**Docking station for a thermal inspection drone**

**Who and why**
- Solar-farm owners want the panels flown every day without a pilot on site.
- An integrator buys the station, fits it to one customer's farm and looks after it.
- It stores, launches and re-batteries one thermal quadcopter.

**The drone (given)**
- Up to 1.1 kg with guards and battery; 540 x 455 mm over the guards.
- Battery 108 x 56 x 42 mm, 0.3 kg, 15.4 V, 3.85 Ah. It pulls out upward while two side buttons are squeezed. It may be charged only between 0 and 45 °C.
- Lands by its camera on printed square markers.

**Goals**
- Ready to fly again within 3 minutes of landing.
- Six flights one after another.
- Stays shut and locked in a power cut.
- A person may stand beside it: a stop control within reach, and whatever moves outside backs off when blocked.
- One person can open it for service.

**Limits**
- Closed: 900 wide, 1,000 deep, 450 mm high over everything, so that it doesn't shade the lowest panels.
- During launch, nothing but the drone reaches more than 600 mm beyond the closed outline.
- 50 kg at most; it is carried in by hand.
- 230 V mains, 600 W for all its own loads.
- Outdoors all year in sun, rain, dust and snow; IP55.
- Bolts to the integrator's flat pad with M8 anchors that can be reached from outside.
- Network by cable or mobile link.

**Business**
- 60 a year.
- Mid-priced industrial equipment: a missed flight costs more than a dearer part.
- The maker is a sheet-metal and light machine-building shop. The volume carries only small, simple tools, and stations are assembled by hand at the bench.

## Design

**Three minutes rules out charging in the drone**

The battery holds 3.85 Ah. At a gentle 2.5 A it needs at least 3.85 / 2.5 = 1.5 hours, so the station must exchange batteries. Six flights in a row need one battery in the drone and five more. I store six, which gives seven flights, and leave a seventh pocket empty for the first spent one.

**Getting the drone out**

A roof that opens over a lifting pad is the obvious layout. Its opening would be at least 560 x 480 mm, 0.27 m² facing the sky, and each launch would have to lift the snow. It would also need the room above the drone, where the battery handling wants to be. A drawer needs a front opening of 604 x 195 mm, 0.12 m², and the roof stays shut. I take the drawer. Its 535 mm of travel brings the whole 499 mm tray outside. A hanging flap covers most of the opening meanwhile, and the tray's side walls are cams that lift it over the drone.

The batteries could lie above the drone, but their shelf would rise from 135 to at least 200 mm and make the station 469 mm high. A carousel for seven is about 360 mm across, where a straight rack is 144 mm deep; the station would grow from 899 to over 1,100 mm. So seven pockets stand in a row behind the parked tray, and a three-axis gantry serves them.

**A shell that can be carried**

Front, rear, sides and roof are 2 mm aluminium 5052, and the floor is 3 mm: about 14 kg. Steel at half these thicknesses is about 21 kg, which takes the station from 45 to 52 kg and still needs paint. Sheet is laser-cut, bent and blind-riveted, with sealant in the laps, so 60 a year needs no press tools. Edges that a hand meets are broken by 0.2 to 0.3 mm. Base flanges 20 mm wide carry the M8 holes outside the walls.

Under the roof I bond 5 mm of rigid foam and a 0.5 mm liner. Ignoring shear in the foam, the sandwich is about 24 times as stiff as the bare sheet. The roof hinges near the front for service. It takes about 17 N m to lift when flat, roughly 25 N at the handle, 673 mm from the hinge; a 140 N gas spring carries it after the first 20 degrees or so.

**Seating the drone**

A printed nylon cradle centres the belly with 0.1 mm of play a side, and two cups take the front legs and turn the drone straight. The tray walls leave 11 mm beside the guards and the closing plate 5 mm ahead. That is a small catch, taken for a narrow station. Tray, cradle and cups must catch more before release; the limits leave 96 mm of width and 79 mm of reach, and landings in wind must show how much is needed. Once the drone has landed, a switch under its belly must be made before the drawer runs in; otherwise the drone takes off and lands again.

**Axes**

- **Drawer.** The lip seal takes 17 N/m x 1.62 m = 28 N, and the ball slides add a few newtons. A closed-loop NEMA 23 stepper with a 20-tooth pulley and a belt of 5 mm pitch gives 60 N rated. Tray and drone together are about 6 kg, on slides rated at 30 kg lying flat. If the motor lags by 2 mm, the drawer runs back.
- **Reach and cross.** The rack and the drone are 364 mm apart and the outer pockets 456 mm; I provide 375 and 465 mm. About 3 kg moves, so 1 m/s² takes 3 N plus friction, against 26 N rated from each NEMA 17. These drivers are off while a battery enters the drone, so that its chamfers can guide it.
- **Lift.** Pushing a battery home takes about 50 N: 30 N from the hold-down finger with its friction, and an estimated 20 N at the plug. The Tr8 x 2 screw gives 60 N rated and holds without a brake.
- **Gripper.** A servo turns a pinion of 10 mm pitch radius between two racks. At 0.8 N m each jaw gets 0.8 / 0.010 / 2 = 40 N before friction. Springs keep 7 N on each jaw without power; a 3 N battery then needs a friction of only 0.2. Pulling it off the plug, at an estimated 20 N, takes (20 + 3) / (2 x 40) = 0.3 with power. The force that its release buttons need isn't known; it must be measured, and the servo matched to it, before release.

The push acts 140 to 158 mm ahead of the cross beam, a torque of 7.5 N m. A slotted profile is soft in twist, so this beam is a solid 20 x 20 bar of 6061, which turns by about 0.1 degrees. Posts and side beams are sawn 20 x 20 profile. Carriage plates are milled from 6 mm aluminium, because rails and motors need flat seats.

**Where tools pay**

Seven pockets a station make 420 a year, so the pocket gets a mould, with 1 degree of draft, in flame-retardant PC-ABS. The insulation is cut with simple steel-rule dies. Clamps, stops, jaws, cradle and cups are printed in PA12: their shapes are awkward and their numbers small. Rails, slides, belts, motors, hinges, locks, supply and climate unit are bought, so the integrator can replace them.

**Power, heat and wiring**

Six chargers take 271 W, the climate unit 156 W, the motion board at most 96 W, and computer, router, radio and camera 21 W: 544 W from a 600 W, 24 V supply. Mains stays at the left and rear, in a closed box, a sheathed cable and a terminal cover. Moving leads run in three energy chains; only the gripper's servo lead hangs free. A sloping hood keeps drips from the tray off the boards, and the floor has six drains. The stop button and the roof switch both cut the motor supply.

**Assembly and service**

The floor comes first, with slides, drawer drive and electronics, then the rack and the gantry from its posts up. The gripper head is built on the bench. Walls follow, then the roof, the hood once all leads are plugged in, and the tray last. For service, two cam locks and two side catches free the roof, which opens to 97 degrees. A thumb lever behind the rack then frees the drawer by hand.

**Check against the brief**

- **Closed size: met.** 804 wide over stop button and catch, 899 deep over base flange and climate unit, 404 mm high over the handle.
- **Reach during launch: met.** 521 mm beyond the front base flange at full travel.
- **Mass: met** at about 45 kg as drawn, **to be checked** with the changes due before release, which may add 5 kg at most; the first station goes on a scale.
- **Three minutes: to be tested.** The moves add up to about one minute; the drone's own start-up comes on top.
- **Six flights: met,** with seven batteries.
- **Charging at 0 to 45 °C: not shown** for frost. The climate unit's heating must be worked out against the shell's heat loss; for hot days see below.
- **600 W: not shown** at the mains. The loads take 544 W on the 24 V side, so the supply must be at least 544 / 600 = 91% efficient. If its data sheet gives less, fewer chargers may work at once.
- **Shut and locked without power: met** once the drawer is in, **missed** while it is out. A sprung bolt holds the drawer, and keyed cam locks hold the roof. If the power fails while the drawer is out, it stays out until someone pushes it shut. Before release, the station needs a small reserve of energy that runs the drawer out for a returning drone, sees it into its seat and then runs the drawer in. The drone's 59 Wh keep it up for an hour at most; computer, router, radio, camera and the motion board's logic take 26 W meanwhile, so the reserve must give 26 Wh, and 0.2 Wh more for the drawer's two runs. Its place, wiring and load on the supply have still to be worked out.
- **Stop control and backing off: fitted;** the force on a person is to be tested.
- **Opening by one person: met,** by the handle force above.
- **Anchors and network: met.** There are four 9 mm holes outside the walls, a cable gland and a mobile router.
- **IP55 and snow: to be tested** with the drawer in, **missed** with it out. While the drawer is out, a gap stays open under the flap. That gap must be closed before release. It is 22 mm high, because the slides pass through it and the tray must get under the flap; a seal that lets both through has still to be worked out.
- **Cost: not costed.**

The changes due before release aren't in the model yet: it still has the small catch and the gap under the flap, and it lacks the reserve of energy.

Three weak spots remain. The drone must land within 11 mm sideways and 5 mm ahead, so gusts will cost repeat landings. On a hot day the climate unit can't carry six charges at once; the chargers wait until the batteries cool, and the next series of flights starts later. How much later, and whether daily flights need a larger unit, has still to be calculated. And the gantry has home switches but no encoders, so a lost step shows only at the next homing or as a failed grip. Either it homes before every exchange or its motors get encoders; that must be settled before release.

design.py (build123d, millimetres) builds the pieces and their assembly, and ends with product, the parts list, where each made piece names the folder of its shop programs. Its other words: bodies: what moves as one, the first standing still; joins: how the copies of a body hold; joints: a tree, each at 0 in the pose drawn; stops: copies that meet at the end of a range; loops: pins that close a linkage; couples: gears, screws, belts and cables; followers: pushed along until they touch; springs: their two ends; cables: drawn only; order: each copy with the way it comes from, and how far; show: about six seconds of the product at work; bends: pressed aside as the other moves; carries: the load of its use; yearly: how many are made in a year; spec: the ratings, loads, sizes and flows of such a product; drives: what moves each axis; tools: tool points with their payload; unit: two parts of one bought reducer or screw. Part 1 of 6:

FILE: design.py
"""Drawer-type docking station that stores, launches and re-batteries one thermal quadcopter."""
import functools
import math

from build123d import *


UP, DOWN, LEFT, RIGHT, FRONT, BACK = (0, 0, 1), (0, 0, -1), (-1, 0, 0), (1, 0, 0), (0, -1, 0), (0, 1, 0)
SIDES = (-1, 1)
STANDING = (Align.CENTER, Align.CENTER, Align.MIN)
HANGING = (Align.CENTER, Align.CENTER, Align.MAX)


def at(x, y, z, way=UP, along=None):
    """A place whose z axis points that way."""
    return Plane((x, y, z), x_dir=along, z_dir=way).location


# ---- Stock and holes
T = 2  # sheet; every bend has an inside radius of one thickness
THICK = 3  # floor, brackets and stay rib
PLATE = 6  # milled plates
FILM = 0.5
EDGE_BREAK, THIN_BREAK = 0.3, 0.2  # on the cut edges that a hand meets; the second in sheet of 1 and thinner
RIVET_HOLE = 3.3
CLEAR = {2: 2.4, 3: 3.4, 4: 4.5, 5: 5.5, 8: 8.4}  # clearance holes
PITCH = {2: 0.4, 3: 0.5, 4: 0.7, 5: 0.8, 8: 1.25}
CLINCH_HOLE = {3: 4.2, 4: 5.4, 5: 6.4}
STANDOFF_HOLE = {3: 4.2, 4: 7.1}
PILOT = {2.2: 1.7, 2.9: 2.3, 3.5: 2.8}  # for thread-forming screws in nylon

# ---- Shell
WIDTH, HEIGHT = 750, 361
DEPTH = 800
HALF = WIDTH / 2
RIM = HEIGHT - T  # top of the side and rear walls
LIP = 24  # flanges
BROW = 69  # top flange of the front panel
TOE, BOLT_X, BOLT_Y, BOLT_HOLE = 20, 333, 11, 9  # base flange, holes for M8
FLOOR_Z = 26
UNDER = FLOOR_Z - THICK
SKIRT_Z, SKIRT_X = 14, (-346, 0, 346)  # rivets into the floor
SKIRT_Y = (60, 230, 400, 570, 740)
CORNER_X, CORNER_Z, BROW_Y = 361, (121, 268), 23  # rivets into the sides
MOUTH_X, MOUTH_Z = 302, (49, 244)  # the opening
SEAL_W, SEAL_T, SEAL_SHUT = 9, 4.5, 3  # lip seal of sponge EPDM; it takes 17 N a metre when shut, 28 N in all
SEAL_BASE, SEAL_ROOT, SEAL_TIP = 1.5, (0, 1.8), (2.8, 3.8)  # its lip, outward from the opening's edge
JAMB_X, JAMB_Z = 323, (45, 146, 244)  # rivets of the opening frame
SILL_RIVET_X, SILL_RIVET_Z = (-302, 0, 302), 33
FRAME_X, FRAME_TOP, SILL_Z, SILL_END_X, SILL_END_Z, LINTEL_Z = 334, 278, 79, 288, 97, 250
PORT_Z, PORT_R, PORT_SCREW_X = 340, 16.5, 65  # hexagonal camera port
PANE, PANE_T = (2 * PORT_SCREW_X + 18, 32), 1  # shuts the port against rain
LIGHT_Z, LIGHT_L, LIGHT_W, LIGHT_PIP = 283.5, 508, 4, 4.5
NAME_Z, NAME_L, NAME_H, NAME_T, NAME_RIVET_X = 305, 290, 38, 1, 130
FOAM, ROOF_FOAM, ROOF_LINER = 8, 5, 0.5
RELIEF, BEAD_W = 5, 7  # corner reliefs under the rim, and the sealant that shuts them
FLOOR_BEAD = 16  # sealant in the floor's corners
DRAIN_D, DRAIN_HEX = 12, 17
DRAINS_AT = [(0, 215), (0, 415)] + [(s * 340, y) for s in SIDES for y in (40, DEPTH - 40)]  # one corner is always lowest

# ---- Piano hinges 40 x 1.2, 600 long
HINGE_L, HINGE_W, LEAF, HINGE_PIN, KNUCKLE, ROLL, HINGE_HOLES = 600, 40, 1.2, 3.2, 5.6, 20, 11.4

# ---- Flap
FLAP_PIN = (2 * T + KNUCKLE / 2, 256)  # y, z
FLAP_X, FLAP_T, FLAP_Z = 305, 1, (101, 252)
FLAP_HINGE_X = (-291, 0, 291)
FLAP_BAR_X, FLAP_BAR_Z, FLAP_BAR_W = (-263, 0, 263), 146, 20
FLAP_Y = 2 * T + LEAF  # its front face
SKID_X, SKID_W, SKID_NECK, SKID_L, SKID_ANGLE = 140, 60, 2, 38, 40  # they let it down over the tray's rear flange, and never have to rise on it

# ---- Roof
ROOF_OPEN = 97
PACKING = 3
ROOF_PIN = (72, HEIGHT + PACKING + KNUCKLE / 2)  # y, z
ROOF_HINGE_X = (-243, 0, 243)
ROOF_X, ROOF_SKIRT = HALF + 1 + T, 18
ROOF_Y = (3, DEPTH + 1 + T - ROOF_PIN[0])  # from the pin
ROOF = Pos(0, *ROOF_PIN) * Rot(ROOF_OPEN, 0, 0) * Pos(0, 0, -KNUCKLE / 2)  # origin: on its top face, under the pin
RIB_X, RIB_RIVET_X, RIB_Y, RIB_W, RIB_H = 300, 288, (66, 630), 24, 16
STAY_RIB_X, STAY_RIB_Y, STAY_RIB_H = (-350, -317), (150, 640), 32  # its web carries the gas spring
STAY_RIVET_X, STAY_RIVET_Y = -343, (174, 440, 620)
MARKER, MARKER_Y, MARKER_MARGIN = 480, 47, 23
MARKER_CODE = ("#...#.", ".#...#", "##...#", ".###.#", "####.#", "##....")  # ArUco 6 x 6, number 1
GASKET_X, GASKET_Y, GASKET_R = 358, (76, DEPTH - 12), 10  # its middle line
GASKET_W, GASKET_T, GASKET_WALL = 8, 5, 1.2  # hollow D of sponge EPDM; the shut roof squeezes it to 3, which takes 60 N a metre
GUTTER_Y, RIVET_NOTCH = (50, 86), 8
LOCK_X, LOCK_Y = (-270, 270), 745 - ROOF_PIN[0]
LOCK_D, LOCK_FLAT, LOCK_L = 19, 16, 16
KEEPER_Z, KEEPER_L, KEEPER_REACH, KEEPER_DROP, KEEPER_RIVET_Z = HEIGHT + PACKING - LOCK_L + T, 70, 26, 26, 334
KEEPER_RAMP, KEEPER_LEAD = 13, 15  # length and angle of the lip that leads the cam under it
CATCH_PIN_AT, CATCH_PIN_D, CATCH_NECK_D, CATCH_NECK_L = (242, -10), 6, 4, 3.7  # a headed pin in each skirt: y, z
CATCH_PIN_HOLE, CATCH_COLLAR, CATCH_TAIL = 4.1, (7, 0.8), (5.5, 0.5)  # it is riveted between its collar and its upset tail
CATCH_REACH, CATCH_DRAW, CATCH_FACE, CATCH_RIVET_X = 32, 2.5, 4.3, 15  # a hook on each side wall draws it down
HANDLE_L, HANDLE_H, HANDLE_D, HANDLE_TAP = 120, 35, 10, 12
CORE_X, CORE_Y = (STAY_RIB_X[1] + 11, HALF - LIP - 4), (RIB_Y[0] + RIB_W - 6, RIB_Y[1] - 12)  # the roof's sandwich

# ---- Drawer
OUT, STROKE = 530, 535
DECK_Z, TRAY_X, TRAY_L = 96, 283, 499
TRAY_REAR = TRAY_L + T - SEAL_SHUT - OUT
TRAY = Pos(0, TRAY_REAR, DECK_Z)  # origin: on the deck, in the middle of its rear edge
TAIL_H, TAIL_R = 31, 26  # rear flange
WALL_H = 89
HUMP_H = 145  # kept low enough to pass the opening
RAMP = ((-5, 4), (-54, 66), (-128, WALL_H))  # the cam that lifts the flap: y, z
HUMP = ((-335, WALL_H), (-369, 95), (-399, 113), (-437, 137), (-481, HUMP_H))
WINDOW_SILL = 14
WALL_WINDOWS = ((-191, -160, 72), (-248, -210, 72), (-298, -265, 40), (-348, -316, 40), (-398, -366, 40))  # y from, to, top
RAMP_WINDOW = ((-25, WINDOW_SILL), (-68, 56), (-145, 72))
HUMP_WINDOW = ((-426, 114), (-452, 126), (-481, 131))
LONG_SLOT_X, LONG_SLOT_W, LONG_SLOT_Y = 256.5, 23, ((-230, -12), (-473, -261))
MID_HEX_Y, MID_HEX_R = -61, 56
SIDE_HEX, SIDE_HEX_R = (171, -218), 43
REAR_WINDOW = ((209, -13), (55, -13), (80, -61), (55, -109), (152, -109), (209, -138))
FRONT_WINDOW = (55, 209, -475, -418)
END_X, END_Z = 307, (42, 252)
LINER_X, LINER_Z = 298, (53, 240)
END_Y = -SEAL_SHUT - OUT  # back of the end plate
END_RIVET_X, END_RIVET_Z, END_LOW_X, END_LOW_Z = 269, (218, 130), (-150, 0, 150), 109
PAD_X, PAD_Y, PAD_T = 102, (-408, -122), 6  # centre plate
WELL_X, WELL_Y, WELL_T = 78, (-316, -177), 1
PAD_SCREW_X, PAD_SCREW_Y = 89, (-142, -328)
SMALL_MARKER, SMALL_MARKER_AT = 48, (58, -372)
SMALL_CODES = ((".##...", "######", "...##.", "#.#.#.", "....#.", "..###."),  # left and right: ArUco 6 x 6, numbers 12 and 11
               ("###.#.", "#..#..", "##.##.", "#....#", "#.##..", ".#..#."))
CRADLE_Y, CRADLE_W, CRADLE_L, CRADLE_H, SEAT_H = -264, 114, 98, 14, 8
BELLY, SEAT_PLAY, FLANK = (53, 69), 0.1, 50  # the drone's belly; its play in the seat; the slope of all that leads it there
CHEEK_H, CHEEK_Y = 28, -11  # the cheeks end ahead of the rear arms
TAIL_RAMP_H, TAIL_RAMP_L, TAIL_RAMP_W = 30, 25, 12  # the ramp lies under the tail, between the rear propellers' discs and lower than their blades
CRADLE_SCREWS_AT = [(x, y) for x in (-49, 49) for y in (-35, 35)]
LEG_FOOT, CUP_PLAY, CUP_H, CUP_WALL = (6, 9), 0.2, 30, 2  # a cup takes each front leg, and so turns the drone straight
CUP_SIDE, CUP_AHEAD, CUP_AFT, CUP_SCREWS_AT = 18, 12, 30, [(-5, 19), (5, 19)]  # how far off a cup still catches its leg
SEAT_SWITCH_SIZE, SEAT_SWITCH_AT, SEAT_PLUNGER_D, SEAT_PRESSED, SEAT_LEAD_D = (13.3, 5.3, 6.5), (-11, -27), 2.6, 1.5, 6  # under the belly; it trips 0.6 above the seat

# ---- Heavy ball slides 53 x 750, lying flat
SLIDE_X, SLIDE_FRONT, SLIDE_L, SLIDE_DEEP, SLIDE_T, SLIDE_TAP = 226, 8, 750, 19, 2, 6
SLIDE_Z = DECK_Z - T - SLIDE_DEEP
BEARER_HOLES, DECK_HOLES, BAR_HOLES = (44, 300, 556), (35, 447), (566, 588)  # back from the rails' front ends
SLIDES = [at(s * SLIDE_X, SLIDE_FRONT, SLIDE_Z, UP, FRONT) for s in SIDES]
BEARER_L, BEARER_TOP, BEARER_WEB, BEARER_FOOT = 594, 23, 26, 30
BEARER_RIVET_X, BEARER_RIVET_Y = 41, (-270, -90, 90, 270)
BEARERS = [Pos(s * SLIDE_X, SLIDE_FRONT + BEARER_HOLES[1], FLOOR_Z) * Rot(0, 0, 90 - 90 * s) for s in SIDES]

# ---- Drawer drive: HTD 5M belt, 20 teeth, 100 mm a turn
DRIVE_Z, IDLER_Y, DRIVE_C, MOTOR_X, MOTOR_L, DRIVER_L = 62, 97, 625, 22, 76, 30
DRIVE_Y = IDLER_Y + DRIVE_C
NEMA23, NEMA17 = 47.14, 31  # hole squares
MOTOR_FOOT = [(x, y) for x in (18, 42) for y in (-20, 20)]
IDLER_X, IDLER_FOOT, IDLER_SLOT = 16, [(24, -16), (24, 4)], 9  # upright's face; screws in the foot
IDLER_D, IDLER_W, IDLER_FLANGE, IDLER_FACE, IDLER_LAND = 26.8, 20, 34, 17, 19
BEARING_D, BEARING_BORE, BEARING_W = 22, 8, 7  # 608
BEARING_SEAT, SEAT_LEAD, CLIP_GROOVE = BEARING_D - 0.01, 0.5, (23, 1.1)  # M7; DIN 472
IDLER_SPACER_D, IDLER_SPACER_L, SPACER_BORE, SPACER_LEAD = 12, IDLER_X - BEARING_W, 8.2, 0.3
CLAMP_X, CLAMP_L, CLAMP_Y, CLAMP_H = (-26, 14), 40, 675 - OUT, 24
CLAMP_SCREWS_AT = [(x, y) for x in (-18, 6) for y in (-12, 12)]
BUFFER_X, BUFFER_Z, BUFFER_T, BUFFER_D = 7, 85, 2, 8
CLAMP_END = (CLAMP_Y - CLAMP_L / 2 - (STROKE - OUT), CLAMP_Y + CLAMP_L / 2 + OUT)  # its faces at the ends of the travel
BAR_X, BAR_Y = 243, (36, 76)
SWITCH_HOLES, SWITCH_T, SWITCH_PRESSED = 9.5, 6.4, 7.8  # subminiature microswitch; it trips 1 before the stop
LIMIT_X, LIMIT_Z, LIMIT_FOOT = -27, 79, [(-15, 0), (-27, 0)]
LIMIT_Y = (CLAMP_END[0] - SWITCH_PRESSED, CLAMP_END[1] + SWITCH_PRESSED)
LIMIT_BRACKETS = [Pos(LIMIT_X, y, FLOOR_Z) for y in LIMIT_Y]

# ---- Drawer latch, behind the rack: a spring lifts its bolt in front of a lug on the shut drawer's drive bar; its solenoid or a thumb pushes it down
BOLT, BOLT_THROW, BOLT_PLAY, LATCH_CASE, LATCH_FLANGE, LATCH_HOLES = 10, 10, 0.2, (27, 28, 54), (44, 1.5), (35, 30)
LATCH = Pos(-65, 722, 89)  # origin: on its bracket's face, level with the top of its case
LATCH_BRACKET = Pos(LATCH.position.X, LATCH.position.Y, FLOOR_Z)
LATCH_BRACKET_L, LATCH_FOOT = 68, [(-16, -26), (-16, 26)]
RELEASE_L, RELEASE_W, RELEASE_NECK, RELEASE_Z = 22, 14, 6, (-10, -7)  # the bolt's thumb lever, reached from above when the roof is open
BAR_LUG_X, BAR_LUG_Y, BAR_LUG_W = (-62, 0), LATCH.position.Y + BOLT / 2 + BOLT_PLAY - OUT, 23

# ---- Hood: it sheds what drips from the tray to the drains in the middle, and keeps the electrics dry. With the drawer out, two screws free it
HOOD_Y, HOOD_L, HOOD_WALL_L, HOOD_X, HOOD_H, HOOD_FALL = 300, 396, 346, (15.5, 34, 198), 52.5, 3  # x of foot, wall and outer edge
HOOD_FOOT = [(23, -150), (23, 150)]
HOOD = Pos(0, HOOD_Y, FLOOR_Z)

# ---- Drone and batteries
DRONE_Y = -319  # middle of its battery
DRONE = Pos(0, DRONE_Y, DECK_Z)
BATTERY_L, BATTERY_W, BATTERY_H, BATTERY_Z = 108, 56, 42, 42
BATTERY_TOP = DECK_Z + BATTERY_Z + BATTERY_H
BUTTON_Y, BUTTON_SUNK = -13, 1.2  # its power button
PLUG_Y, PLUG_L, PLUG_W, PLUG_IN = -38, 24, 6, 6
FRONT_HUB, REAR_HUB, PROP_R = (142, -96, 83), (124, 113, 37), 108  # tops of the motors
PROP_TURNS = (126, 116, 77, 66)  # rear left, rear right, front left, front right
HULL = ((77, 19, 15, 32, 62), (66, 26, 18, 19, 74), (54, 30, 20, 15, 78), (25, 31, 22, 15, 84), (-54, 31, 23, 15, 84),
        (-72, 41, 33, 22, 84), (-108, 38, 30, 48, 81), (-132, 26, 20, 54, 73))  # y, half width, half width on top, bottom, top
GUARD = ((119, 244, 20), (160, 240, 20), (208, 209, 20), (241, 160, 21), (246, 101, 24), (232, 52, 29), (228, 17, 34),
         (238, -26, 45), (255, -66, 56), (266, -120, 62), (245, -176, 64), (195, -203, 64))

# ---- Charging rack
RACK_Y, POCKET_PITCH, POCKETS_N = 575, 76, 7
POCKET_FLOOR, POCKET_H, POCKET_WALL, POCKET_PLAY, POCKET_SCREW_Y = 3, 17, 2.8, 0.25, 62
POCKET_W, POCKET_L = [size + 2 * (POCKET_PLAY + POCKET_WALL) for size in (BATTERY_W, BATTERY_L)]
DRAFT, ROOT_R, BOSS_D, POCKET_EAR = 1, 0.8, 7, 10
SHELF_Z = DECK_Z + BATTERY_Z - POCKET_FLOOR
SHELF_X, SHELF_W, SHELF_LIP, SHELF_FOOT, SHELF_SCREW = 286, 144, 20, 28, (302, 45)
SHELF = Pos(0, RACK_Y, SHELF_Z)
POCKET_X = [(k - POCKETS_N // 2) * POCKET_PITCH for k in range(POCKETS_N)]
POCKETS = [SHELF * Pos(x, 0, 0) for x in POCKET_X]
BOARD_T = 1.6
CHARGER, CHARGER_Y, CHARGER_DROP = (52, 88), -2, 6
CHARGER_HOLES = [(-20, PLUG_Y), (20, PLUG_Y), (0, 36)]  # in the pocket's frame
CHARGER_AT = Pos(0, CHARGER_Y, -CHARGER_DROP) * Rot(0, 180, 0)  # its parts hang below
LEAD_TRAY_L, LEAD_TRAY_W, LEAD_TRAY_Z, LEAD_TRAY_SLOT = 520, 34, 107, (-124, -70, -22, -13)  # carries the chargers' leads over the drive bar; their way in
LEAD_TRAY = Pos(0, RACK_Y + SHELF_W / 2 + T, LEAD_TRAY_Z)  # origin: under the middle of its rear edge

# ---- Gantry: 20 x 20 profile, slot 6, and a cross beam of solid bar; miniature rails 12; GT2 belts, 40 mm a turn
PROFILE, PROFILE_CORE, PROFILE_LIP, PROFILE_TAP = 20, 4.2, 1.6, 18
PROFILE_SIDE = ((10, -9.3), (10, -3.1), (8.4, -3.1), (8.4, -5.5), (6.7, -5.5), (3.9, -2.7), (3.9, 2.7), (6.7, 5.5), (8.4, 5.5), (8.4, 3.1), (10, 3.1), (10, 9.3))
POST_X, POST_Y, BEAM_TOP, TIE_Z = 310, (180, 770), 280, 235
POST_L, BEAM_L, TIE_L = BEAM_TOP - PROFILE - FLOOR_Z, POST_Y[1] - POST_Y[0] + PROFILE, 2 * POST_X - PROFILE
WALL_BRACKET_H, WALL_RIVET_Z, WALL_SLOT = 26, BEAM_TOP + 16, 8.5
RAIL_W, RAIL_H, RAIL_PITCH, RAIL_SINK, CAR_H, CAR_W = 12, 8, 25, 4.5, 13, 27
LONG_CAR, SHORT_CAR = (45.4, 32.4, 20), (34.7, 21.7, 15)  # length, steel block, holes along
CAR_ACROSS, CAR_SINK = 20, 3
STOP_L, STOP_W, STOP_H, STOP_WING, STOP_SWITCH = 9, 18, 7.5, 4.5, 17
STOP_EAR_L, STOP_EAR_H, STOP_EAR_PLAY = 5, 2, 0.2  # a fork round the rail's end keeps a stop from turning
REACH_L, CROSS_L, LIFT_L = 420, 510, 135  # rails
REACH_HOLES, CROSS_HOLES = range(-200, 201, 100), range(-250, 251, 100)
PARK_Y, PARK_Z = RACK_Y, 274  # the jaws' middle, and the top of a battery held in them
JAW_REACH = 73  # from the jaws to the lift rail's seat
BRIDGE_Y = PARK_Y + JAW_REACH + PLATE + CAR_H + PROFILE / 2
BRIDGE = Pos(0, BRIDGE_Y, BEAM_TOP + CAR_H + PLATE)  # origin: under the middle of the cross beam
CROSS_Z = BEAM_TOP + CAR_H + PLATE + PROFILE / 2
REACH_CAR_Y, REACH_BACK = 4, 5  # carriage behind the beam; travel left behind the rack
REACH_STROKE, CROSS_STROKE, LIFT_STROKE = REACH_L - LONG_CAR[0], CROSS_L - LONG_CAR[0], LIFT_L - SHORT_CAR[0]
REACH_Y = BRIDGE_Y + REACH_CAR_Y + REACH_BACK - REACH_STROKE / 2
REACH_RAILS = [at(s * POST_X, REACH_Y, BEAM_TOP, UP, BACK) for s in SIDES]
REACH_CARS = [at(s * POST_X, BRIDGE_Y + REACH_CAR_Y, BEAM_TOP, UP, BACK) for s in SIDES]
CROSS_RAIL = at(0, BRIDGE_Y - PROFILE / 2, CROSS_Z, FRONT, RIGHT)
CROSS_BEAM_L, CROSS_BEAM_SCREW_X = 580, (266, 282)
CROSS_BEAM = at(-CROSS_BEAM_L / 2, BRIDGE_Y, CROSS_Z, RIGHT, UP)
CROSS_BEAM_TAPS = {3: (7, 10), 5: (9, 13)}  # depths of thread and drill
WIDE_WASHER = (5.3, 15, 1.2)  # bridges a profile's slot
BRIDGE_PLATE_X, BRIDGE_PLATE_Y, BRIDGE_PLATE_CUT = (250, 326), (-12, 56), 21  # the cut corner passes the home switch
CROSS_WHEEL_X, CROSS_WHEEL_Y = 273, 33
REACH_WHEEL_X, REACH_WHEEL_Y = 342, (258, 738)
WHEEL_POST, WHEEL_W, WHEEL_SLOT = 10, 9, 11  # spacer under an idler; idler; its tensioning slot
BELT_UP = WHEEL_POST + WHEEL_W / 2  # belt above its plate
PULLEY_TEETH = 20
GT2_R, HTD_R = [PULLEY_TEETH * pitch / math.tau for pitch in (2, 5)]
REACH_PLATE_X, REACH_PLATE_W, REACH_PLATE_SCREW = (POST_X - REACH_WHEEL_X - PROFILE / 2, 21), 40, 12
REACH_CLAMP_Y, BELT_GRIP = (-2, 10), 28
EYE_X, LOOM_D, LOOM_H = 356, 10.6, 8.5  # eye for the gantry's cables; their room in it and in a tie; its height over its mount
LIFT_CAR_Z, OVERRUN = 39, 4  # carriage above the gripper's origin; travel left below a seated battery
LIFT_Z = BATTERY_TOP - OVERRUN + LIFT_CAR_Z + LIFT_STROKE / 2
LIFT_RAIL = at(0, PARK_Y + JAW_REACH, LIFT_Z, FRONT, UP)
LIFT_CAR = at(0, PARK_Y + JAW_REACH, PARK_Z + LIFT_CAR_Z, FRONT, UP)
MAST = at(0, PARK_Y + JAW_REACH, CROSS_Z, FRONT, RIGHT)  # origin: on its face, over the cross carriage
MAST_X, MAST_Z, MAST_STEP = (-28, 60), (-121, 37), (14.5, -2)
SCREW_X, SCREW_Y, SCREW_L, NUT_HOLES, NUT_BARREL, NUT_FLANGE = 38, 42, 125, 8, 10.2, 3.5
LIFT_MOTOR = Pos(SCREW_X, PARK_Y + SCREW_Y, CROSS_Z + MAST_STEP[1] + PLATE)
LEDGE_SCREWS_AT = [(x, JAW_REACH + PLATE / 2 - SCREW_Y) for x in (-9, 14)]
CROSS_CLAMP_X, CROSS_CLAMP_Z, CLAMP_FOOT = 9, 27, 5

# ---- Energy chains: the reach chain and the seat switch's chain lie on the floor, the cross chain in a trough behind the mast
REACH_CHAIN, CROSS_CHAIN, SEAT_CHAIN = (26, 17, 100), (22, 15, 28), (16, 12, 28)  # wide, high, bend radius
LINK_L, LINK_FLOOR, LINK_SIDE, LINK_HOLES, LINK_LOOM_H = 28, 2, 3, [(-6, 0), (6, 0)], 9.5  # their end links; the loom's height in them
CHAIN_X, TOW_Y, TOW_T = 346, -34, 12  # the reach chain; where the reach clamp tows it
TOW_Z = FLOOR_Z + REACH_CHAIN[1] + 2 * REACH_CHAIN[2]
REACH_LINKS = [at(CHAIN_X, REACH_Y + TOW_Y, FLOOR_Z, UP, FRONT), at(CHAIN_X, BRIDGE_Y + REACH_CAR_Y + TOW_Y, TOW_Z, DOWN, FRONT)]
TROUGH_X, TROUGH_Z, TROUGH_W, TROUGH_SCREW_X, TROUGH_TIE_Z = (-35, 235), 214, 32, (-15, 215), 14
TROUGH = Pos(0, BRIDGE_Y + PROFILE / 2 + T, TROUGH_Z)  # origin: under its rear edge
CHAIN_Y, LINK_X = BRIDGE_Y - 9, -11
CROSS_LINKS = [Pos(LINK_X, CHAIN_Y, TROUGH_Z + k * 2 * CROSS_CHAIN[2]) for k in (0, 1)]
CHAIN_BRACKET = Pos(0, PARK_Y + JAW_REACH + PLATE, CROSS_LINKS[1].position.Z)  # origin: on the mast's back, level with its top
CHAIN_BRACKET_T, CHAIN_BRACKET_H, CHAIN_BRACKET_SCREW_Z = 9, 22, -16
SEAT_CHAIN_X, SEAT_TOW_Y = -165, BAR_Y[1] - LINK_L / 2  # the drive bar tows it
SEAT_LINKS = [at(SEAT_CHAIN_X, SEAT_TOW_Y + OUT / 2, FLOOR_Z, UP, BACK), at(SEAT_CHAIN_X, SEAT_TOW_Y, DECK_Z - T, DOWN, BACK)]

# ---- Gripper
GRIPPER = Pos(0, PARK_Y, PARK_Z)
ARM_Z, ARM_X, ARM_LEG = 20, (-44, 52), (16, 54)
CASE_X, CASE_Y, CASE_Z, CASE_SCREWS_AT = 29.5, 34, 7, [(x, y) for x in (-25, 25) for y in (-30, 30)]
SPINE_X, SPINE_Y, FOOT_D, FEET_AT = 16, 48, 6, [(x, y) for x in (-12, 12) for y in (-44, 44)]  # four feet keep a battery level, and push it home
MODULE, PINION_TEETH, PINION_Z = 1, 20, (7.5, 13.7)
PINION_R = MODULE * PINION_TEETH / 2
RACK_Z, RACK_BACK, RACK_TAIL, RACK_PLAY = (7.2, 14.5), 20, -19, 0.35
RACK_X, RACK_T, RACK_H, RACK_GAPS, BACKLASH = (-10, 20), 6, 5, range(-2, 6), 0.2  # a steel rack, bonded into each jaw, bears the stalled servo's 200 N
RACK_END_GAP = 0.25  # at each end of the sawn rack in its printed seat; the epoxy fills it
JAW_TRAVEL, JAW_X, JAW_T, JAW_W, JAW_DROP, JAW_PAD, JAW_HEAD = 10, 40, 4, 68, 25, (66, 12, 4), (7, 2)
LUG_X, LUG_W = (-4, 0), 5.5
JAW_SPRING = (0.6, 5, 22, 46, 26)  # wire, outside, coils, free and fitted length: 7 N on a battery, which so stays gripped without power
# The finger holds the drone down by its back while the battery leaves its plug; it also presses the power button.
# Its blade stands out ahead of the case, and passes between the battery's end and the edge of the raised flap.
FINGER_Y, FINGER_PISTON, FINGER_FLOOR, FINGER_KEY, FINGER_PLAY, FINGER_TRAVEL, TOWER_D = -44.5, (13.6, 34), 3, 4, 0.3, 8, 19  # a long piston, which the blade can't cock
BLADE_Y, FINGER_BLADE, FINGER_OUT, FINGER_TIP = -BATTERY_L / 2 - 2.2, (10, 2.4), 7, 0.5  # its tip stands so far below the feet
FINGER_SPRING = (1, 10, 14, 67, 45)  # 19 N at rest, 25 N when the feet are on a battery
FINGER = GRIPPER * Pos(0, FINGER_Y, CASE_Z)
FINGER_SEAT = FINGER * Pos(0, 0, FINGER_FLOOR)
SERVO_L, SERVO_W, SERVO_AXIS, SERVO_EAR, SERVO_HOLES = 40.4, 20, 10.1, 2.5, (49.5, 10)
SERVO_MID = SERVO_AXIS - SERVO_L / 2
SERVO = GRIPPER * Pos(0, 0, ARM_Z + THICK + SERVO_EAR) * Rot(180, 0, 0)

# ---- Gas spring 8/18
STRUT_L, STRUT_STROKE, STRUT_EYE, STRUT_EYE_BORE = 585, 250, 10, 8.1
STRUT_FLOOR, PISTON_D, PISTON_L = 26, 15, 6
PISTON_OUT = STRUT_FLOOR + 2 + STRUT_STROKE + PISTON_L  # where it meets the rod guide, and ends the roof's travel
BUSH_D, BUSH_L, BUSH_BORE, BUSH_LEAD = 14, 12.5, 5.2, 0.2
JOURNAL_D, JOURNAL_L = STRUT_EYE_BORE - 0.5, STRUT_EYE + 1  # the eye rocks on it as the roof twists, so that the spring takes no side load
STRUT_FACE = -POST_X - PROFILE / 2
STRUT_X = STRUT_FACE - BUSH_L - JOURNAL_L / 2
STRUT_ON_ROOF = (180, -24)
STRUT_TOP = (ROOF * Pos(STRUT_X, *STRUT_ON_ROOF)).position
STRUT_FOOT = Vector(STRUT_X, STRUT_TOP.Y + math.sqrt(STRUT_L**2 - (STRUT_TOP.Z - BEAM_TOP + PROFILE / 2) ** 2), BEAM_TOP - PROFILE / 2)
STRUT_WAY = (STRUT_FOOT - STRUT_TOP).normalized()
STRUT = at(*STRUT_TOP, RIGHT, STRUT_WAY)
BUSHES = [at(STRUT_FACE, p.Y, p.Z, LEFT) for p in (STRUT_FOOT, STRUT_TOP)]

# ---- Electrics
SUPPLY_L, SUPPLY_W, SUPPLY_H = 225, 124, 41
SUPPLY_HOLES, SUPPLY_BASE_HOLES = (75, 12.5), [(x, y) for x in (-75, 75) for y in (-25, 25)]  # in its sides; in its base
SUPPLY = at(T - HALF, 575, 192, RIGHT, BACK)  # its base on the bare left wall; fan and vents face the open room over the rack
COVER_X, COVER_H = (66, 80, 160), SUPPLY_H + 2 * T  # over its terminals: where the cover's legs and its face begin, and where it ends
SUPPLY_GROMMET = SUPPLY * at(COVER_X[2], 20, 22, RIGHT)
GROMMET_BORE, GROMMET_HOLE, GROMMET_D, GROMMET_LIP = 12, 16, 19, 1.5
BOX, BOX_SIZE, BOX_BACK, BOX_SEAM = at(-226, DEPTH - T, 162, FRONT, RIGHT), (140, 116, 58), 3, 40  # the breaker's box, on the rear wall
BOX_WINDOW, BOX_HOLES = (-48, 36, -50, -8), [(x, y) for x in (-54, 54) for y in (-42, 42)]  # its back is open round the inlet and two earth studs
BREAKER = BOX * Pos(0, 24, BOX_BACK) * Rot(0, 0, 90)
STANDOFF_L = 16  # what stands on the floor stands 13 above its water
BUS, COMPUTER, ROUTER = (Pos(x, y, UNDER + STANDOFF_L) for x, y in ((-85, 660), (120, 150), (120, 265)))
RADIO = at(230, DEPTH - T, 175, FRONT, LEFT)  # on the rear wall, its sockets downward
EAR, EAR_T = 12, 2  # the units' mounting ears
MOTION, MOTION_AT = (156, 130), (118, 425)
MOTION_HOLES = [(x, y) for x in (-73, 73) for y in (-60, 60)] + [(0, -38), (0, 22)]
MOTION_BOARD = Pos(*MOTION_AT, UNDER + STANDOFF_L) * Rot(0, 0, 180)
MOTOR_PORTS = {"drawer": (-32, 56)} | {name: (26 * k, 56) for k, name in enumerate(("reach", "cross", "lift"))}
SIGNAL_PORTS = {name: (11 * k - 60, -57) for k, name in enumerate(("stop", "roof", "light", "out", "in", "reach home", "cross home", "lift home", "latch"))} | {"servo": (42, -57), "bays": (58, -57), "seat": (44, 23)}
POWER_PORT, USB_PORT, CHARGER_PORT, CHARGER_BUS = (-70, -41), (-71, 33), (15, 35), (-15, 33)
EARTH_STUDS = [at(-215, 735, UNDER, UP, BACK), at(-215, DEPTH, 70, FRONT, DOWN),  # one for each wire: two bond the floor to the rear wall, two are in the box
               *[BOX * at(x, -42, -T, UP, BACK) for x in (6, 24)]]
INLET, INLET_D = BOX * at(-26, -30, -T, DOWN, LEFT), 27
STOP_BUTTON, STOP_HOLE = at(-HALF, 110, 200, LEFT, FRONT), 22.3  # within reach of one who stands at the drawer
GLAND, GLAND_D = at(220, DEPTH, 95, BACK, LEFT), 20
GLANDS = [GLAND, BOX * at(42, -BOX_SIZE[1] / 2, 22, FRONT, RIGHT), SUPPLY * at(135, -SUPPLY_W / 2 - T, 23, FRONT, RIGHT)]  # network; mains out of the box and into the supply
AERIALS, AERIAL_D = [at(x, DEPTH, 290, BACK, LEFT) for x in (-90, 90)], 10
CLIMATE, CLIMATE_CUT, CLIMATE_FLANGE = at(0, DEPTH, 163, BACK, LEFT), (262, 112), (310, 150, 4)
CLIMATE_HOLES = [(x, y) for x in (-145, 145) for y in (-60, 60)]
PAN, PAN_L, PAN_W, PAN_H, PAN_FALL, PAN_WALL = Pos(0, DEPTH - T, 106), 270, 42, 8, 5, 2  # under the climate unit's cold side; origin: on its rear rim
PAN_EAR_X, PAN_EAR_Z, PAN_EAR_T, SPIGOT_Y, SPIGOT_D, SPIGOT_L = 100, -24, 3, -26, 8.4, 14
HOSE, HOSE_BORE, HOSE_L = PAN * Pos(0, SPIGOT_Y, -PAN_H - PAN_FALL - 1), 8, 86
HOSE_GROMMET = Pos(0, HOSE.position.Y, FLOOR_Z)
CONTACT, CONTACT_HOLES, CONTACT_Y, CONTACT_GAP = (40, 13, 10), [(-24, 0), (24, 0)], 690, 4  # switch and magnet lie face to face when the roof is shut
ROOF_MAGNET = ROOF * at(0, CONTACT_Y, -T, DOWN, RIGHT)
ROOF_SWITCH = Pos(0, ROOF_PIN[0] + CONTACT_Y, HEIGHT + PACKING - T - 2 * CONTACT[2] - CONTACT_GAP)
SWITCH_BRACKET, SWITCH_BRACKET_L, SWITCH_BRACKET_DROP = Pos(0, DEPTH - T, ROOF_SWITCH.position.Z), 60, 26
LIGHT = at(0, T, LIGHT_Z, BACK, RIGHT)
CAMERA, CAMERA_DEEP, HOLDER_T, CAMERA_HOLES = at(0, T + PANE_T, PORT_Z, BACK, RIGHT), 24, 3, (-8, 8)

# ---- Bought units
HEADS = {"ISO4762": {2: 3.8, 3: 5.5, 4: 7, 5: 8.5, 8: 13}, "ISO7380": {3: 5.7, 4: 7.6, 5: 9.5}}
KEYS = {2: 1.5, 3: 2.5, 4: 3, 5: 4, 8: 6}  # hexagon keys of cap screws
NUTS = {4: (7, 3.2, 5), 5: (8, 4.7, 6.2), 8: (13, 6.8, 9.2)}  # lock nuts: across flats, height of the hexagon and in all
CLINCH_BODY = {3: (6.3, 1.5), 4: (7.9, 2), 5: (8.7, 2)}
RIVET_D, RIVET_HEAD, RIVET_CROWN, RIVET_BULB = 3.2, 6.7, 1.3, 4.6
SLIDE_W, SLIDE_BALL, SLIDE_BALL_Z, SLIDE_CAGE = (53, 38.5), 6, 11.5, 190  # cabinet and drawer rail; balls
STEPPERS = {17: (42.3, 8, 9, 22, 2, NEMA17), 23: (56.4, 5, 14, 38.1, 1.6, NEMA23)}  # side, front cap, rear cap, pilot, its height, holes
PULLEYS = {2: (0.75, 1.3, 7, 16, 1, 16, 7, 5, 3), 5: (2.16, 3.25, 17, 36, 1.5, 23, 8, 8, 4)}  # groove depth, mouth, face, flange, its thickness, hub, its length, bore, set screw
BELTS = {2: (6, 0.376, 0.254, ((0.216, 0.706), (0.68, 0))), 5: (15, 1.168, 0.572, ((0.58, 1.942), (1.436, 0.969), (1.8, 0)))}  # width, back, land, half a tooth
UNITS = {"computer": (92, 66, 34), "router": (83, 74, 25), "radio": (100, 70, 30), "fuse block": (80, 44, 20)}


# ---- Fasteners: a screw's or rivet's place is the middle of its head's seat
def spots(place, points, z=0.0, way=UP):
    """Places at these x and y of a frame, at height z in it."""
    return [place * at(x, y, z, way) for x, y in points]


def square(side):
    return [(x * side / 2, y * side / 2) for x in SIDES for y in SIDES]


def car_holes(car):
    return [(x * car[2] / 2, y * CAR_ACROSS / 2) for x in SIDES for y in SIDES]


def moved(places, z, flip=False):
    """The same places further along their axes."""
    return [p * Pos(0, 0, z) * Rot(180 * flip, 0, 0) for p in places]


def ears(unit):
    return [(s * (UNITS[unit][0] + EAR) / 2, 0) for s in SIDES]


def rail_end(rail, length, side):
    """The place of the stop block at one end of a rail."""
    return rail * Rot(0, 0, 90 - 90 * side) * Pos(length / 2, 0, 0)


DRIVE_MOTOR = at(MOTOR_X, DRIVE_Y, DRIVE_Z, LEFT, BACK)
MOTOR_BRACKET = Pos(MOTOR_X - THICK, DRIVE_Y, FLOOR_Z)
IDLER_BRACKET = Pos(IDLER_X, IDLER_Y, FLOOR_Z)
IDLER = at(0, IDLER_Y, DRIVE_Z, RIGHT)
DRAWER_CLAMP = Pos(0, CLAMP_Y, DECK_Z - T)
CROSS_MOTOR = BRIDGE * Pos(CROSS_WHEEL_X, CROSS_WHEEL_Y, -PLATE) * Rot(0, 0, -90)
CROSS_IDLER = BRIDGE * Pos(-CROSS_WHEEL_X, CROSS_WHEEL_Y, 0)
REACH_PLATES = [Pos(REACH_WHEEL_X, y, BEAM_TOP + PLATE) for y in REACH_WHEEL_Y]
REACH_MOTOR = REACH_PLATES[1] * Pos(0, 0, -PLATE) * Rot(0, 0, 180)
LIFT_MOTOR_AT = LIFT_MOTOR * Rot(180, 0, 0) * Rot(0, 0, -90)
HOME_STOPS = [rail_end(REACH_RAILS[0], REACH_L, 1), rail_end(CROSS_RAIL, CROSS_L, 1), rail_end(LIFT_RAIL, LIFT_L, 1)]
RAIL_STOPS = [rail_end(REACH_RAILS[0], REACH_L, -1), *[rail_end(REACH_RAILS[1], REACH_L, s) for s in SIDES], rail_end(CROSS_RAIL, CROSS_L, -1), rail_end(LIFT_RAIL, LIFT_L, -1)]
HOME_SWITCH = Pos(SWITCH_PRESSED, STOP_SWITCH, STOP_WING) * Rot(0, 0, 90) * Pos(0, 0, SWITCH_T) * Rot(0, 180, 0)
SWITCHES = [at(LIMIT_X, LIMIT_Y[0], LIMIT_Z, RIGHT, DOWN), at(LIMIT_X, LIMIT_Y[1], LIMIT_Z, RIGHT, UP), *[p * HOME_SWITCH for p in HOME_STOPS]]
SWITCH_SCREWS_AT = [(s * SWITCH_HOLES / 2, 0) for s in SIDES]
STOP_SCREW = Pos(STOP_L / 2, 0, STOP_H)
POSTS = [Pos(s * POST_X, y, FLOOR_Z) for s in SIDES for y in POST_Y]
WALL_BRACKETS = [Pos(s * POST_X, y, BEAM_TOP) * Rot(0, 0, 90 - 90 * s) for s in SIDES for y in POST_Y]
KEEPERS = [Pos(x, DEPTH - T, KEEPER_Z) for x in LOCK_X]
LOCKS = [ROOF * Pos(x, LOCK_Y, 0) for x in LOCK_X]
CRADLE = TRAY * Pos(0, CRADLE_Y, 0)
CUPS = [DRONE * Pos(s * FRONT_HUB[0], FRONT_HUB[1], 0) for s in SIDES]
SEAT_SWITCH = CRADLE * Pos(*SEAT_SWITCH_AT, 0)
CATCH_PINS = [ROOF * at(s * ROOF_X, *CATCH_PIN_AT, (s, 0, 0)) for s in SIDES]
CATCHES = [at(s * HALF, ROOF_PIN[0] + CATCH_PIN_AT[0], HEIGHT + PACKING + CATCH_PIN_AT[1] - CATCH_REACH, (s, 0, 0), (0, s, 0)) for s in SIDES]
HANDLE = ROOF * Pos(0, LOCK_Y, 0)
DRAINS = [at(x, y, UNDER, DOWN) for x, y in DRAINS_AT]
TIES = [at(CHAIN_X, 530, FLOOR_Z, UP, BACK), BRIDGE * at(POST_X, 43, 0, UP, BACK), *[TROUGH * at(x, 0, TROUGH_TIE_Z, BACK, RIGHT) for x in (170, -20)]]

FRONT_SKIRT_RIVETS = [at(x, 0, SKIRT_Z, FRONT) for x in SKIRT_X]
REAR_SKIRT_RIVETS = [at(x, DEPTH, SKIRT_Z, BACK) for x in SKIRT_X]
SIDE_SKIRT_RIVETS = [at(s * HALF, y, SKIRT_Z, (s, 0, 0)) for s in SIDES for y in SKIRT_Y]
FRONT_RIVETS = [at(s * CORNER_X, 0, z, FRONT) for s in SIDES for z in CORNER_Z] + [at(s * CORNER_X, BROW_Y, HEIGHT) for s in SIDES]
REAR_RIVETS = [at(s * CORNER_X, DEPTH, z, BACK) for s in SIDES for z in CORNER_Z]
WALL_RIVETS = [at(s * HALF, y, WALL_RIVET_Z, (s, 0, 0)) for s in SIDES for y in POST_Y]
FRAME_RIVETS = [at(s * JAMB_X, 0, z, FRONT) for s in SIDES for z in JAMB_Z] + [at(x, 0, SILL_RIVET_Z, FRONT) for x in SILL_RIVET_X]
LINTEL_RIVETS = [at(x, 0, FLAP_PIN[1] + HINGE_HOLES, FRONT) for x in FLAP_HINGE_X]
FLAP_RIVETS = [at(x, 2 * T, FLAP_PIN[1] - HINGE_HOLES, FRONT) for x in FLAP_HINGE_X]
FLAP_BAR_RIVETS = [at(x, FLAP_Y, FLAP_BAR_Z, FRONT) for x in FLAP_BAR_X]
NAME_RIVETS = [at(s * NAME_RIVET_X, -NAME_T, NAME_Z, FRONT) for s in SIDES]
BROW_RIVETS = [at(x, ROOF_PIN[0] - HINGE_HOLES, HEIGHT + PACKING + LEAF) for x in ROOF_HINGE_X]
ROOF_HINGE_RIVETS = spots(ROOF, [(x, HINGE_HOLES) for x in ROOF_HINGE_X], LEAF)
RIB_RIVETS = spots(ROOF, [(s * RIB_RIVET_X, y) for s in SIDES for y in RIB_Y])
STAY_RIVETS = spots(ROOF, [(STAY_RIVET_X, y) for y in STAY_RIVET_Y])
KEEPER_RIVETS = [at(x + s * 15, DEPTH, KEEPER_RIVET_Z, BACK) for x in LOCK_X for s in SIDES]
END_RIVETS = [at(s * END_RIVET_X, END_Y - T, z, FRONT) for s in SIDES for z in END_RIVET_Z] + [at(x, END_Y - T, END_LOW_Z, FRONT) for x in END_LOW_X]
LINER_RIVETS = [at(0, END_Y - T, END_RIVET_Z[0], FRONT)]
BEARER_RIVETS = [p for b in BEARERS for p in spots(b, [(BEARER_RIVET_X, y) for y in BEARER_RIVET_Y], THICK)]
LEAD_TRAY_RIVETS = [LEAD_TRAY * at(x * POCKET_PITCH, 0, 14, BACK) for x in (-2.5, 0.5, 2.5)]
LINK_RIVETS = spots(CROSS_LINKS[0], LINK_HOLES, LINK_FLOOR)
SEAT_LINK_RIVETS, SEAT_TOW_RIVETS = [spots(p, LINK_HOLES, LINK_FLOOR) for p in SEAT_LINKS]
CATCH_RIVETS = [p for c in CATCHES for p in spots(c, [(s * CATCH_RIVET_X, 0) for s in SIDES], T)]
MAGNET_RIVETS = spots(ROOF_MAGNET, CONTACT_HOLES, -T, DOWN)
SWITCH_BRACKET_RIVETS = [SWITCH_BRACKET * at(s * 18, T, 8 - SWITCH_BRACKET_DROP, BACK) for s in SIDES]

PORT_SCREWS = [at(s * PORT_SCREW_X, 0, PORT_Z, FRONT) for s in SIDES]
LIMIT_FOOT_SCREWS = [p for b in LIMIT_BRACKETS for p in spots(b, LIMIT_FOOT, T)]
COVER_SCREWS = [SUPPLY * at(SUPPLY_HOLES[0], s * (SUPPLY_W / 2 + T), SUPPLY_HOLES[1], (0, s, 0)) for s in SIDES]
SUPPLY_WASHERS = spots(SUPPLY, SUPPLY_BASE_HOLES, -T, DOWN)
SUPPLY_SCREWS = moved(SUPPLY_WASHERS, 0.8)
UNIT_SCREWS = [p for unit, place in (("computer", COMPUTER), ("router", ROUTER), ("fuse block", BUS)) for p in spots(place, ears(unit), EAR_T)]
UNIT_STANDOFFS = moved(UNIT_SCREWS, -EAR_T - STANDOFF_L)
BOX_STUDS, RADIO_STUDS = spots(BOX, BOX_HOLES, -T), spots(RADIO, ears("radio"), -T)
PAN_STUDS = [PAN * at(s * PAN_EAR_X, T, PAN_EAR_Z, FRONT) for s in SIDES]
STUDS = BOX_STUDS + RADIO_STUDS + PAN_STUDS
STUD_NUTS = moved(BOX_STUDS, T + BOX_BACK) + moved(RADIO_STUDS, T + EAR_T) + moved(PAN_STUDS, T + PAN_EAR_T)
ROOF_SWITCH_SCREWS = spots(ROOF_SWITCH, CONTACT_HOLES, EAR_T)
HOOD_SCREWS = spots(HOOD, HOOD_FOOT, T)
LATCH_SCREWS = [LATCH * at(LATCH_FLANGE[1], y * LATCH_HOLES[0] / 2, (z * LATCH_HOLES[1] - LATCH_CASE[2]) / 2, RIGHT) for y in SIDES for z in SIDES]

LATCH_FOOT_SCREWS = spots(LATCH_BRACKET, LATCH_FOOT, THICK)
FLOOR_LINK_SCREWS, TOW_SCREWS, CROSS_LINK_SCREWS = [spots(p, LINK_HOLES, LINK_FLOOR) for p in (*REACH_LINKS, CROSS_LINKS[1])]
TROUGH_WASHERS = [TROUGH * at(x, 0, CROSS_Z - TROUGH_Z, BACK, RIGHT) for x in TROUGH_SCREW_X]
TROUGH_SCREWS = moved(TROUGH_WASHERS, 1)
CHAIN_BRACKET_SCREWS = [CHAIN_BRACKET * at(s * CROSS_CLAMP_X, CLAMP_FOOT, CHAIN_BRACKET_SCREW_Z, BACK) for s in SIDES]
HANDLE_SCREWS = spots(HANDLE, [(s * HANDLE_L / 2, 0) for s in SIDES], -T, DOWN)
BEARER_SCREWS = [p for s in SLIDES for p in spots(s, [(-x, 0) for x in BEARER_HOLES], -THICK, DOWN)]
DECK_SCREWS = [p for s in SLIDES for p in spots(s, [(OUT - x, 0) for x in DECK_HOLES], SLIDE_DEEP + T)]
BAR_SCREWS = [p for s in SLIDES for p in spots(s, [(OUT - x, 0) for x in BAR_HOLES], SLIDE_DEEP + THICK)]
CLAMP_SCREWS = spots(DRAWER_CLAMP, CLAMP_SCREWS_AT, THICK)
FOOT_SCREWS = spots(MOTOR_BRACKET, MOTOR_FOOT, THICK) + spots(IDLER_BRACKET, IDLER_FOOT, THICK)
SHELF_SCREWS = [at(x * SHELF_SCREW[0], RACK_Y + y * SHELF_SCREW[1], FLOOR_Z + T) for x in SIDES for y in SIDES]
FLOOR_NUTS = [at(p.position.X, p.position.Y, UNDER, DOWN) for p in FOOT_SCREWS + LATCH_FOOT_SCREWS + SHELF_SCREWS + LIMIT_FOOT_SCREWS + HOOD_SCREWS + FLOOR_LINK_SCREWS]
DRIVE_MOTOR_SCREWS = spots(DRIVE_MOTOR, square(NEMA23), -5, DOWN)
DRIVE_MOTOR_NUTS = spots(DRIVE_MOTOR, square(NEMA23), THICK)
LIMIT_SCREWS = [p for s in SWITCHES[:2] for p in spots(s, SWITCH_SCREWS_AT, SWITCH_T)]
HOME_SCREWS = [spots(s, SWITCH_SCREWS_AT, 0, DOWN) for s in SWITCHES[2:]]
PAD_SCREWS = spots(TRAY, [(s * PAD_SCREW_X, y) for s in SIDES for y in PAD_SCREW_Y], PAD_T)
PAD_NUTS = moved(PAD_SCREWS, -PAD_T - T, flip=True)
CRADLE_SCREWS = spots(CRADLE, CRADLE_SCREWS_AT, -T, DOWN)
CUP_SCREWS = [p for c in CUPS for p in spots(c, CUP_SCREWS_AT, -T, DOWN)]
POCKET_SCREWS = [p for k in POCKETS for p in spots(k, [(0, s * POCKET_SCREW_Y) for s in SIDES], POCKET_FLOOR)]
POCKET_NUTS = moved(POCKET_SCREWS, -POCKET_FLOOR - T, flip=True)
CHARGER_SCREWS = [p for k in POCKETS for p in spots(k, CHARGER_HOLES, -CHARGER_DROP - BOARD_T, DOWN)]
STANDOFFS = spots(MOTION_BOARD, MOTION_HOLES, -STANDOFF_L)
CLIMATE_SCREWS = spots(CLIMATE, CLIMATE_HOLES, CLIMATE_FLANGE[2])
CLIMATE_NUTS = spots(CLIMATE, CLIMATE_HOLES, -T, DOWN)
CAMERA_SCREWS = spots(CAMERA, [(x, 0) for x in CAMERA_HOLES], CAMERA_DEEP + HOLDER_T)

POST_FOOT_SCREWS = moved(POSTS, -THICK, flip=True)
POST_HEAD_SCREWS = moved(WALL_BRACKETS, T)
TIE_WASHERS = [at(s * (POST_X + PROFILE / 2), POST_Y[1], TIE_Z, (s, 0, 0)) for s in SIDES]
TIE_SCREWS = moved(TIE_WASHERS, WIDE_WASHER[2])
REACH_RAIL_SCREWS = [r * Pos(x, 0, RAIL_H - RAIL_SINK) for r in REACH_RAILS for x in REACH_HOLES]
CROSS_RAIL_SCREWS = [CROSS_RAIL * Pos(x, 0, RAIL_H - RAIL_SINK) for x in CROSS_HOLES]
LIFT_RAIL_SCREWS = [LIFT_RAIL * Pos((k - 2.5) * RAIL_PITCH, 0, RAIL_H - RAIL_SINK) for k in range(6)]
REACH_STOP_SCREWS = [p * STOP_SCREW for p in HOME_STOPS[:1] + RAIL_STOPS[:3]]
CROSS_STOP_SCREWS = [p * STOP_SCREW for p in (HOME_STOPS[1], RAIL_STOPS[3])]
LIFT_STOP_SCREWS = [p * STOP_SCREW for p in (HOME_STOPS[2], RAIL_STOPS[4])]
REACH_PLATE_WASHERS = [p * Pos(POST_X - REACH_WHEEL_X, s * REACH_PLATE_SCREW, 0) * Rot(0, 0, 90) for p in REACH_PLATES for s in SIDES]
REACH_PLATE_SCREWS = moved(REACH_PLATE_WASHERS, 1)
REACH_CAR_SCREWS = [p for c in REACH_CARS for p in spots(c, car_holes(LONG_CAR), CAR_H + PLATE - CAR_SINK)]
CROSS_CAR_SCREWS = spots(CROSS_RAIL, car_holes(LONG_CAR), CAR_H + PLATE - CAR_SINK)
LIFT_CAR_SCREWS = spots(LIFT_CAR, car_holes(SHORT_CAR), CAR_H + THICK)
CROSS_BEAM_WASHERS = spots(BRIDGE, [(s * x, 0) for s in SIDES for x in CROSS_BEAM_SCREW_X], PROFILE)
CROSS_BEAM_SCREWS = moved(CROSS_BEAM_WASHERS, 1)
REACH_CLAMP_SCREWS = spots(BRIDGE, [(POST_X, y) for y in REACH_CLAMP_Y], CLAMP_FOOT)
CROSS_CLAMP_SCREWS = spots(MAST, [(s * CROSS_CLAMP_X, CROSS_CLAMP_Z) for s in SIDES], -PLATE - CLAMP_FOOT, DOWN)
LEDGE_SCREWS = spots(LIFT_MOTOR, LEDGE_SCREWS_AT)
NUT_SCREWS = spots(GRIPPER * Pos(SCREW_X, SCREW_Y, 0), [(NUT_HOLES, 0), (-NUT_HOLES, 0), (0, NUT_HOLES), (0, -NUT_HOLES)], ARM_Z, DOWN)
SERVO_SCREWS = spots(GRIPPER, [(SERVO_MID + x * SERVO_HOLES[0] / 2, y * SERVO_HOLES[1] / 2) for x in SIDES for y in SIDES], ARM_Z + THICK + SERVO_EAR)
CASE_SCREWS = spots(GRIPPER, CASE_SCREWS_AT, CASE_Z - T, DOWN)
CASE_PEGS = spots(GRIPPER, [(0, s * (CASE_Y - 4)) for s in SIDES], ARM_Z)
PINION = GRIPPER * Pos(0, 0, PINION_Z[0])
PINION_SCREW = moved([PINION], 0, flip=True)
JAWS = [GRIPPER, GRIPPER * Rot(0, 0, 180)]
JAW_SPRINGS = [p * at(LUG_X[1], RACK_BACK + (LUG_W + RACK_PLAY) / 2, sum(RACK_Z) / 2, RIGHT) for p in JAWS]
DRIVE_PULLEY = DRIVE_MOTOR * Pos(0, 0, 4)
SMALL_PULLEYS = moved([REACH_MOTOR, CROSS_MOTOR], PLATE + 3)
SMALL_IDLERS = [REACH_PLATES[0], CROSS_IDLER]
REACH_MOTOR_SCREWS, CROSS_MOTOR_SCREWS, LIFT_MOTOR_SCREWS = [spots(m, square(NEMA17), PLATE) for m in (REACH_MOTOR, CROSS_MOTOR, LIFT_MOTOR_AT)]
DRIVE_SET_SCREWS = [DRIVE_PULLEY * at(9.5, 0, 4, RIGHT), DRIVE_PULLEY * at(0, 10, 4, BACK)]
SMALL_SET_SCREWS = [p * q for p in SMALL_PULLEYS for q in (at(7, 0, 3.5, RIGHT), at(0, 7.5, 3.5, BACK))]
SMALL_AXLES = moved(SMALL_IDLERS, WHEEL_POST + WHEEL_W)
SMALL_AXLE_WASHERS, SMALL_AXLE_NUTS = moved(SMALL_IDLERS, -PLATE, flip=True), moved(SMALL_IDLERS, -PLATE - 1, flip=True)
IDLER_AXLE, IDLER_NUT = moved([IDLER], -IDLER_X, flip=True), moved([IDLER], IDLER_X + THICK)
STRUT_WASHERS, STRUT_SCREWS = moved(BUSHES, BUSH_L + JOURNAL_L), moved(BUSHES, BUSH_L + JOURNAL_L + 1)
STRUT_NUT = moved(BUSHES[1:], -THICK, flip=True)
BOARD_SCREWS = moved(STANDOFFS, STANDOFF_L + BOARD_T)
EARTH_TAGS = moved(EARTH_STUDS[:1], THICK) + moved(EARTH_STUDS[1:], T)
EARTH_NUTS = moved(EARTH_TAGS, 0.8)
REACH_SLOT_NUTS = moved(REACH_RAIL_SCREWS, RAIL_SINK - RAIL_H - PROFILE_LIP) + moved(REACH_STOP_SCREWS, -STOP_H - PROFILE_LIP)
CROSS_BEAM_THREADS = {3: moved(CROSS_RAIL_SCREWS, RAIL_SINK - RAIL_H) + moved(CROSS_STOP_SCREWS, -STOP_H), 5: moved(TROUGH_WASHERS, -T)}
PLATE_SLOT_NUTS = moved(REACH_PLATE_WASHERS, -PLATE - PROFILE_LIP)
STRUT_SLOT_NUT = [at(STRUT_FACE + PROFILE_LIP, STRUT_FOOT.Y, STRUT_FOOT.Z, LEFT, BACK)]


# ---- Features
def area(x0, x1, y0, y1, r=0.0, mode=Mode.ADD):
    """A rectangle in the open sketch, with corners of radius r."""
    with Locations(((x0 + x1) / 2, (y0 + y1) / 2)):
        RectangleRounded(abs(x1 - x0), abs(y1 - y0), r, mode=mode) if r else Rectangle(abs(x1 - x0), abs(y1 - y0), mode=mode)


def block(x0, x1, y0, y1, z0, z1, mode=Mode.ADD):
    """A box in the open part."""
    with Locations(((x0 + x1) / 2, (y0 + y1) / 2, (z0 + z1) / 2)):
        Box(abs(x1 - x0), abs(y1 - y0), abs(z1 - z0), mode=mode)


def pierce(places, d, depth=9.0, frame=Location()):
    """Holes in the open part, which stands at frame, for the fasteners at these places."""
    with Locations(*[frame.inverse() * p for p in places]):
        Hole(d / 2, depth)


def rounded(points, r):
    """A closed outline with rounded corners."""
    with BuildSketch() as shape:
        Polygon(*points, align=None)
        fillet(shape.vertices(), r)
    return shape.sketch


def fold(start, end, back, out, t=T):
    """A right-angled bend. Its outside corner runs from start to end, and its legs leave along back and out."""
    back, out = Vector(back), Vector(out)
    with BuildSketch(Plane(Vector(start) + (back + out) * 2 * t, x_dir=-back, z_dir=back.cross(out))) as section:
        Circle(2 * t)
        Circle(t, mode=Mode.SUBTRACT)
        Rectangle(2 * t, 2 * t, align=(Align.MIN, Align.MIN), mode=Mode.INTERSECT)
    return Solid.extrude(section.sketch.face(), Vector(end) - Vector(start))


def flange(start, end, back, out, length, t=T, r=3.0):
    """A bend with a straight leg that reaches length along out; the leg's free corners have radius r."""
    middle, width = (Vector(start) + Vector(end)) / 2, (Vector(end) - Vector(start)).length
    with BuildPart() as leg:
        with BuildSketch(Plane(middle, x_dir=out, z_dir=back)) as flat:
            area(2 * t, length, -width / 2, width / 2)
            if r:
                fillet(flat.vertices().group_by(Axis.X)[-1], r)
        extrude(amount=t)
        add(fold(start, end, back, out, t))
    return leg.part


def bent(points, t=T):
    """The section of a sheet that is bent at any angles: points are the corners of its middle line."""
    with BuildSketch() as section:
        with BuildLine():
            FilletPolyline(*points, radius=1.5 * t)
        trace(line_width=t)
    return section.sketch


def cut_edges(sheet, t=T):
    """The rims of a sheet's two sides, without those of round holes and the roots of bend reliefs."""
    def is_cut(face):
        lengths = [edge.length for edge in face.edges()]
        return 2 * face.area < t * sum(lengths) and any(abs(length - t) < 0.01 for length in lengths)

    rims = [edge for face in sheet.faces() if not is_cut(face) for edge in face.edges()]
    bends = [edge for edge in rims if rims.count(edge) > 1]
    return ShapeList(edge for edge in rims if not edge.is_closed and not any(all((edge @ u - bend @ 0).cross(bend % 0).length < 0.01 for u in (0, 1)) for bend in bends))


def break_edges(edges, size):
    """Chamfers these edges of the open part; at size 0 they stay square, as the laser leaves them."""
    if size:
        chamfer(edges, size)
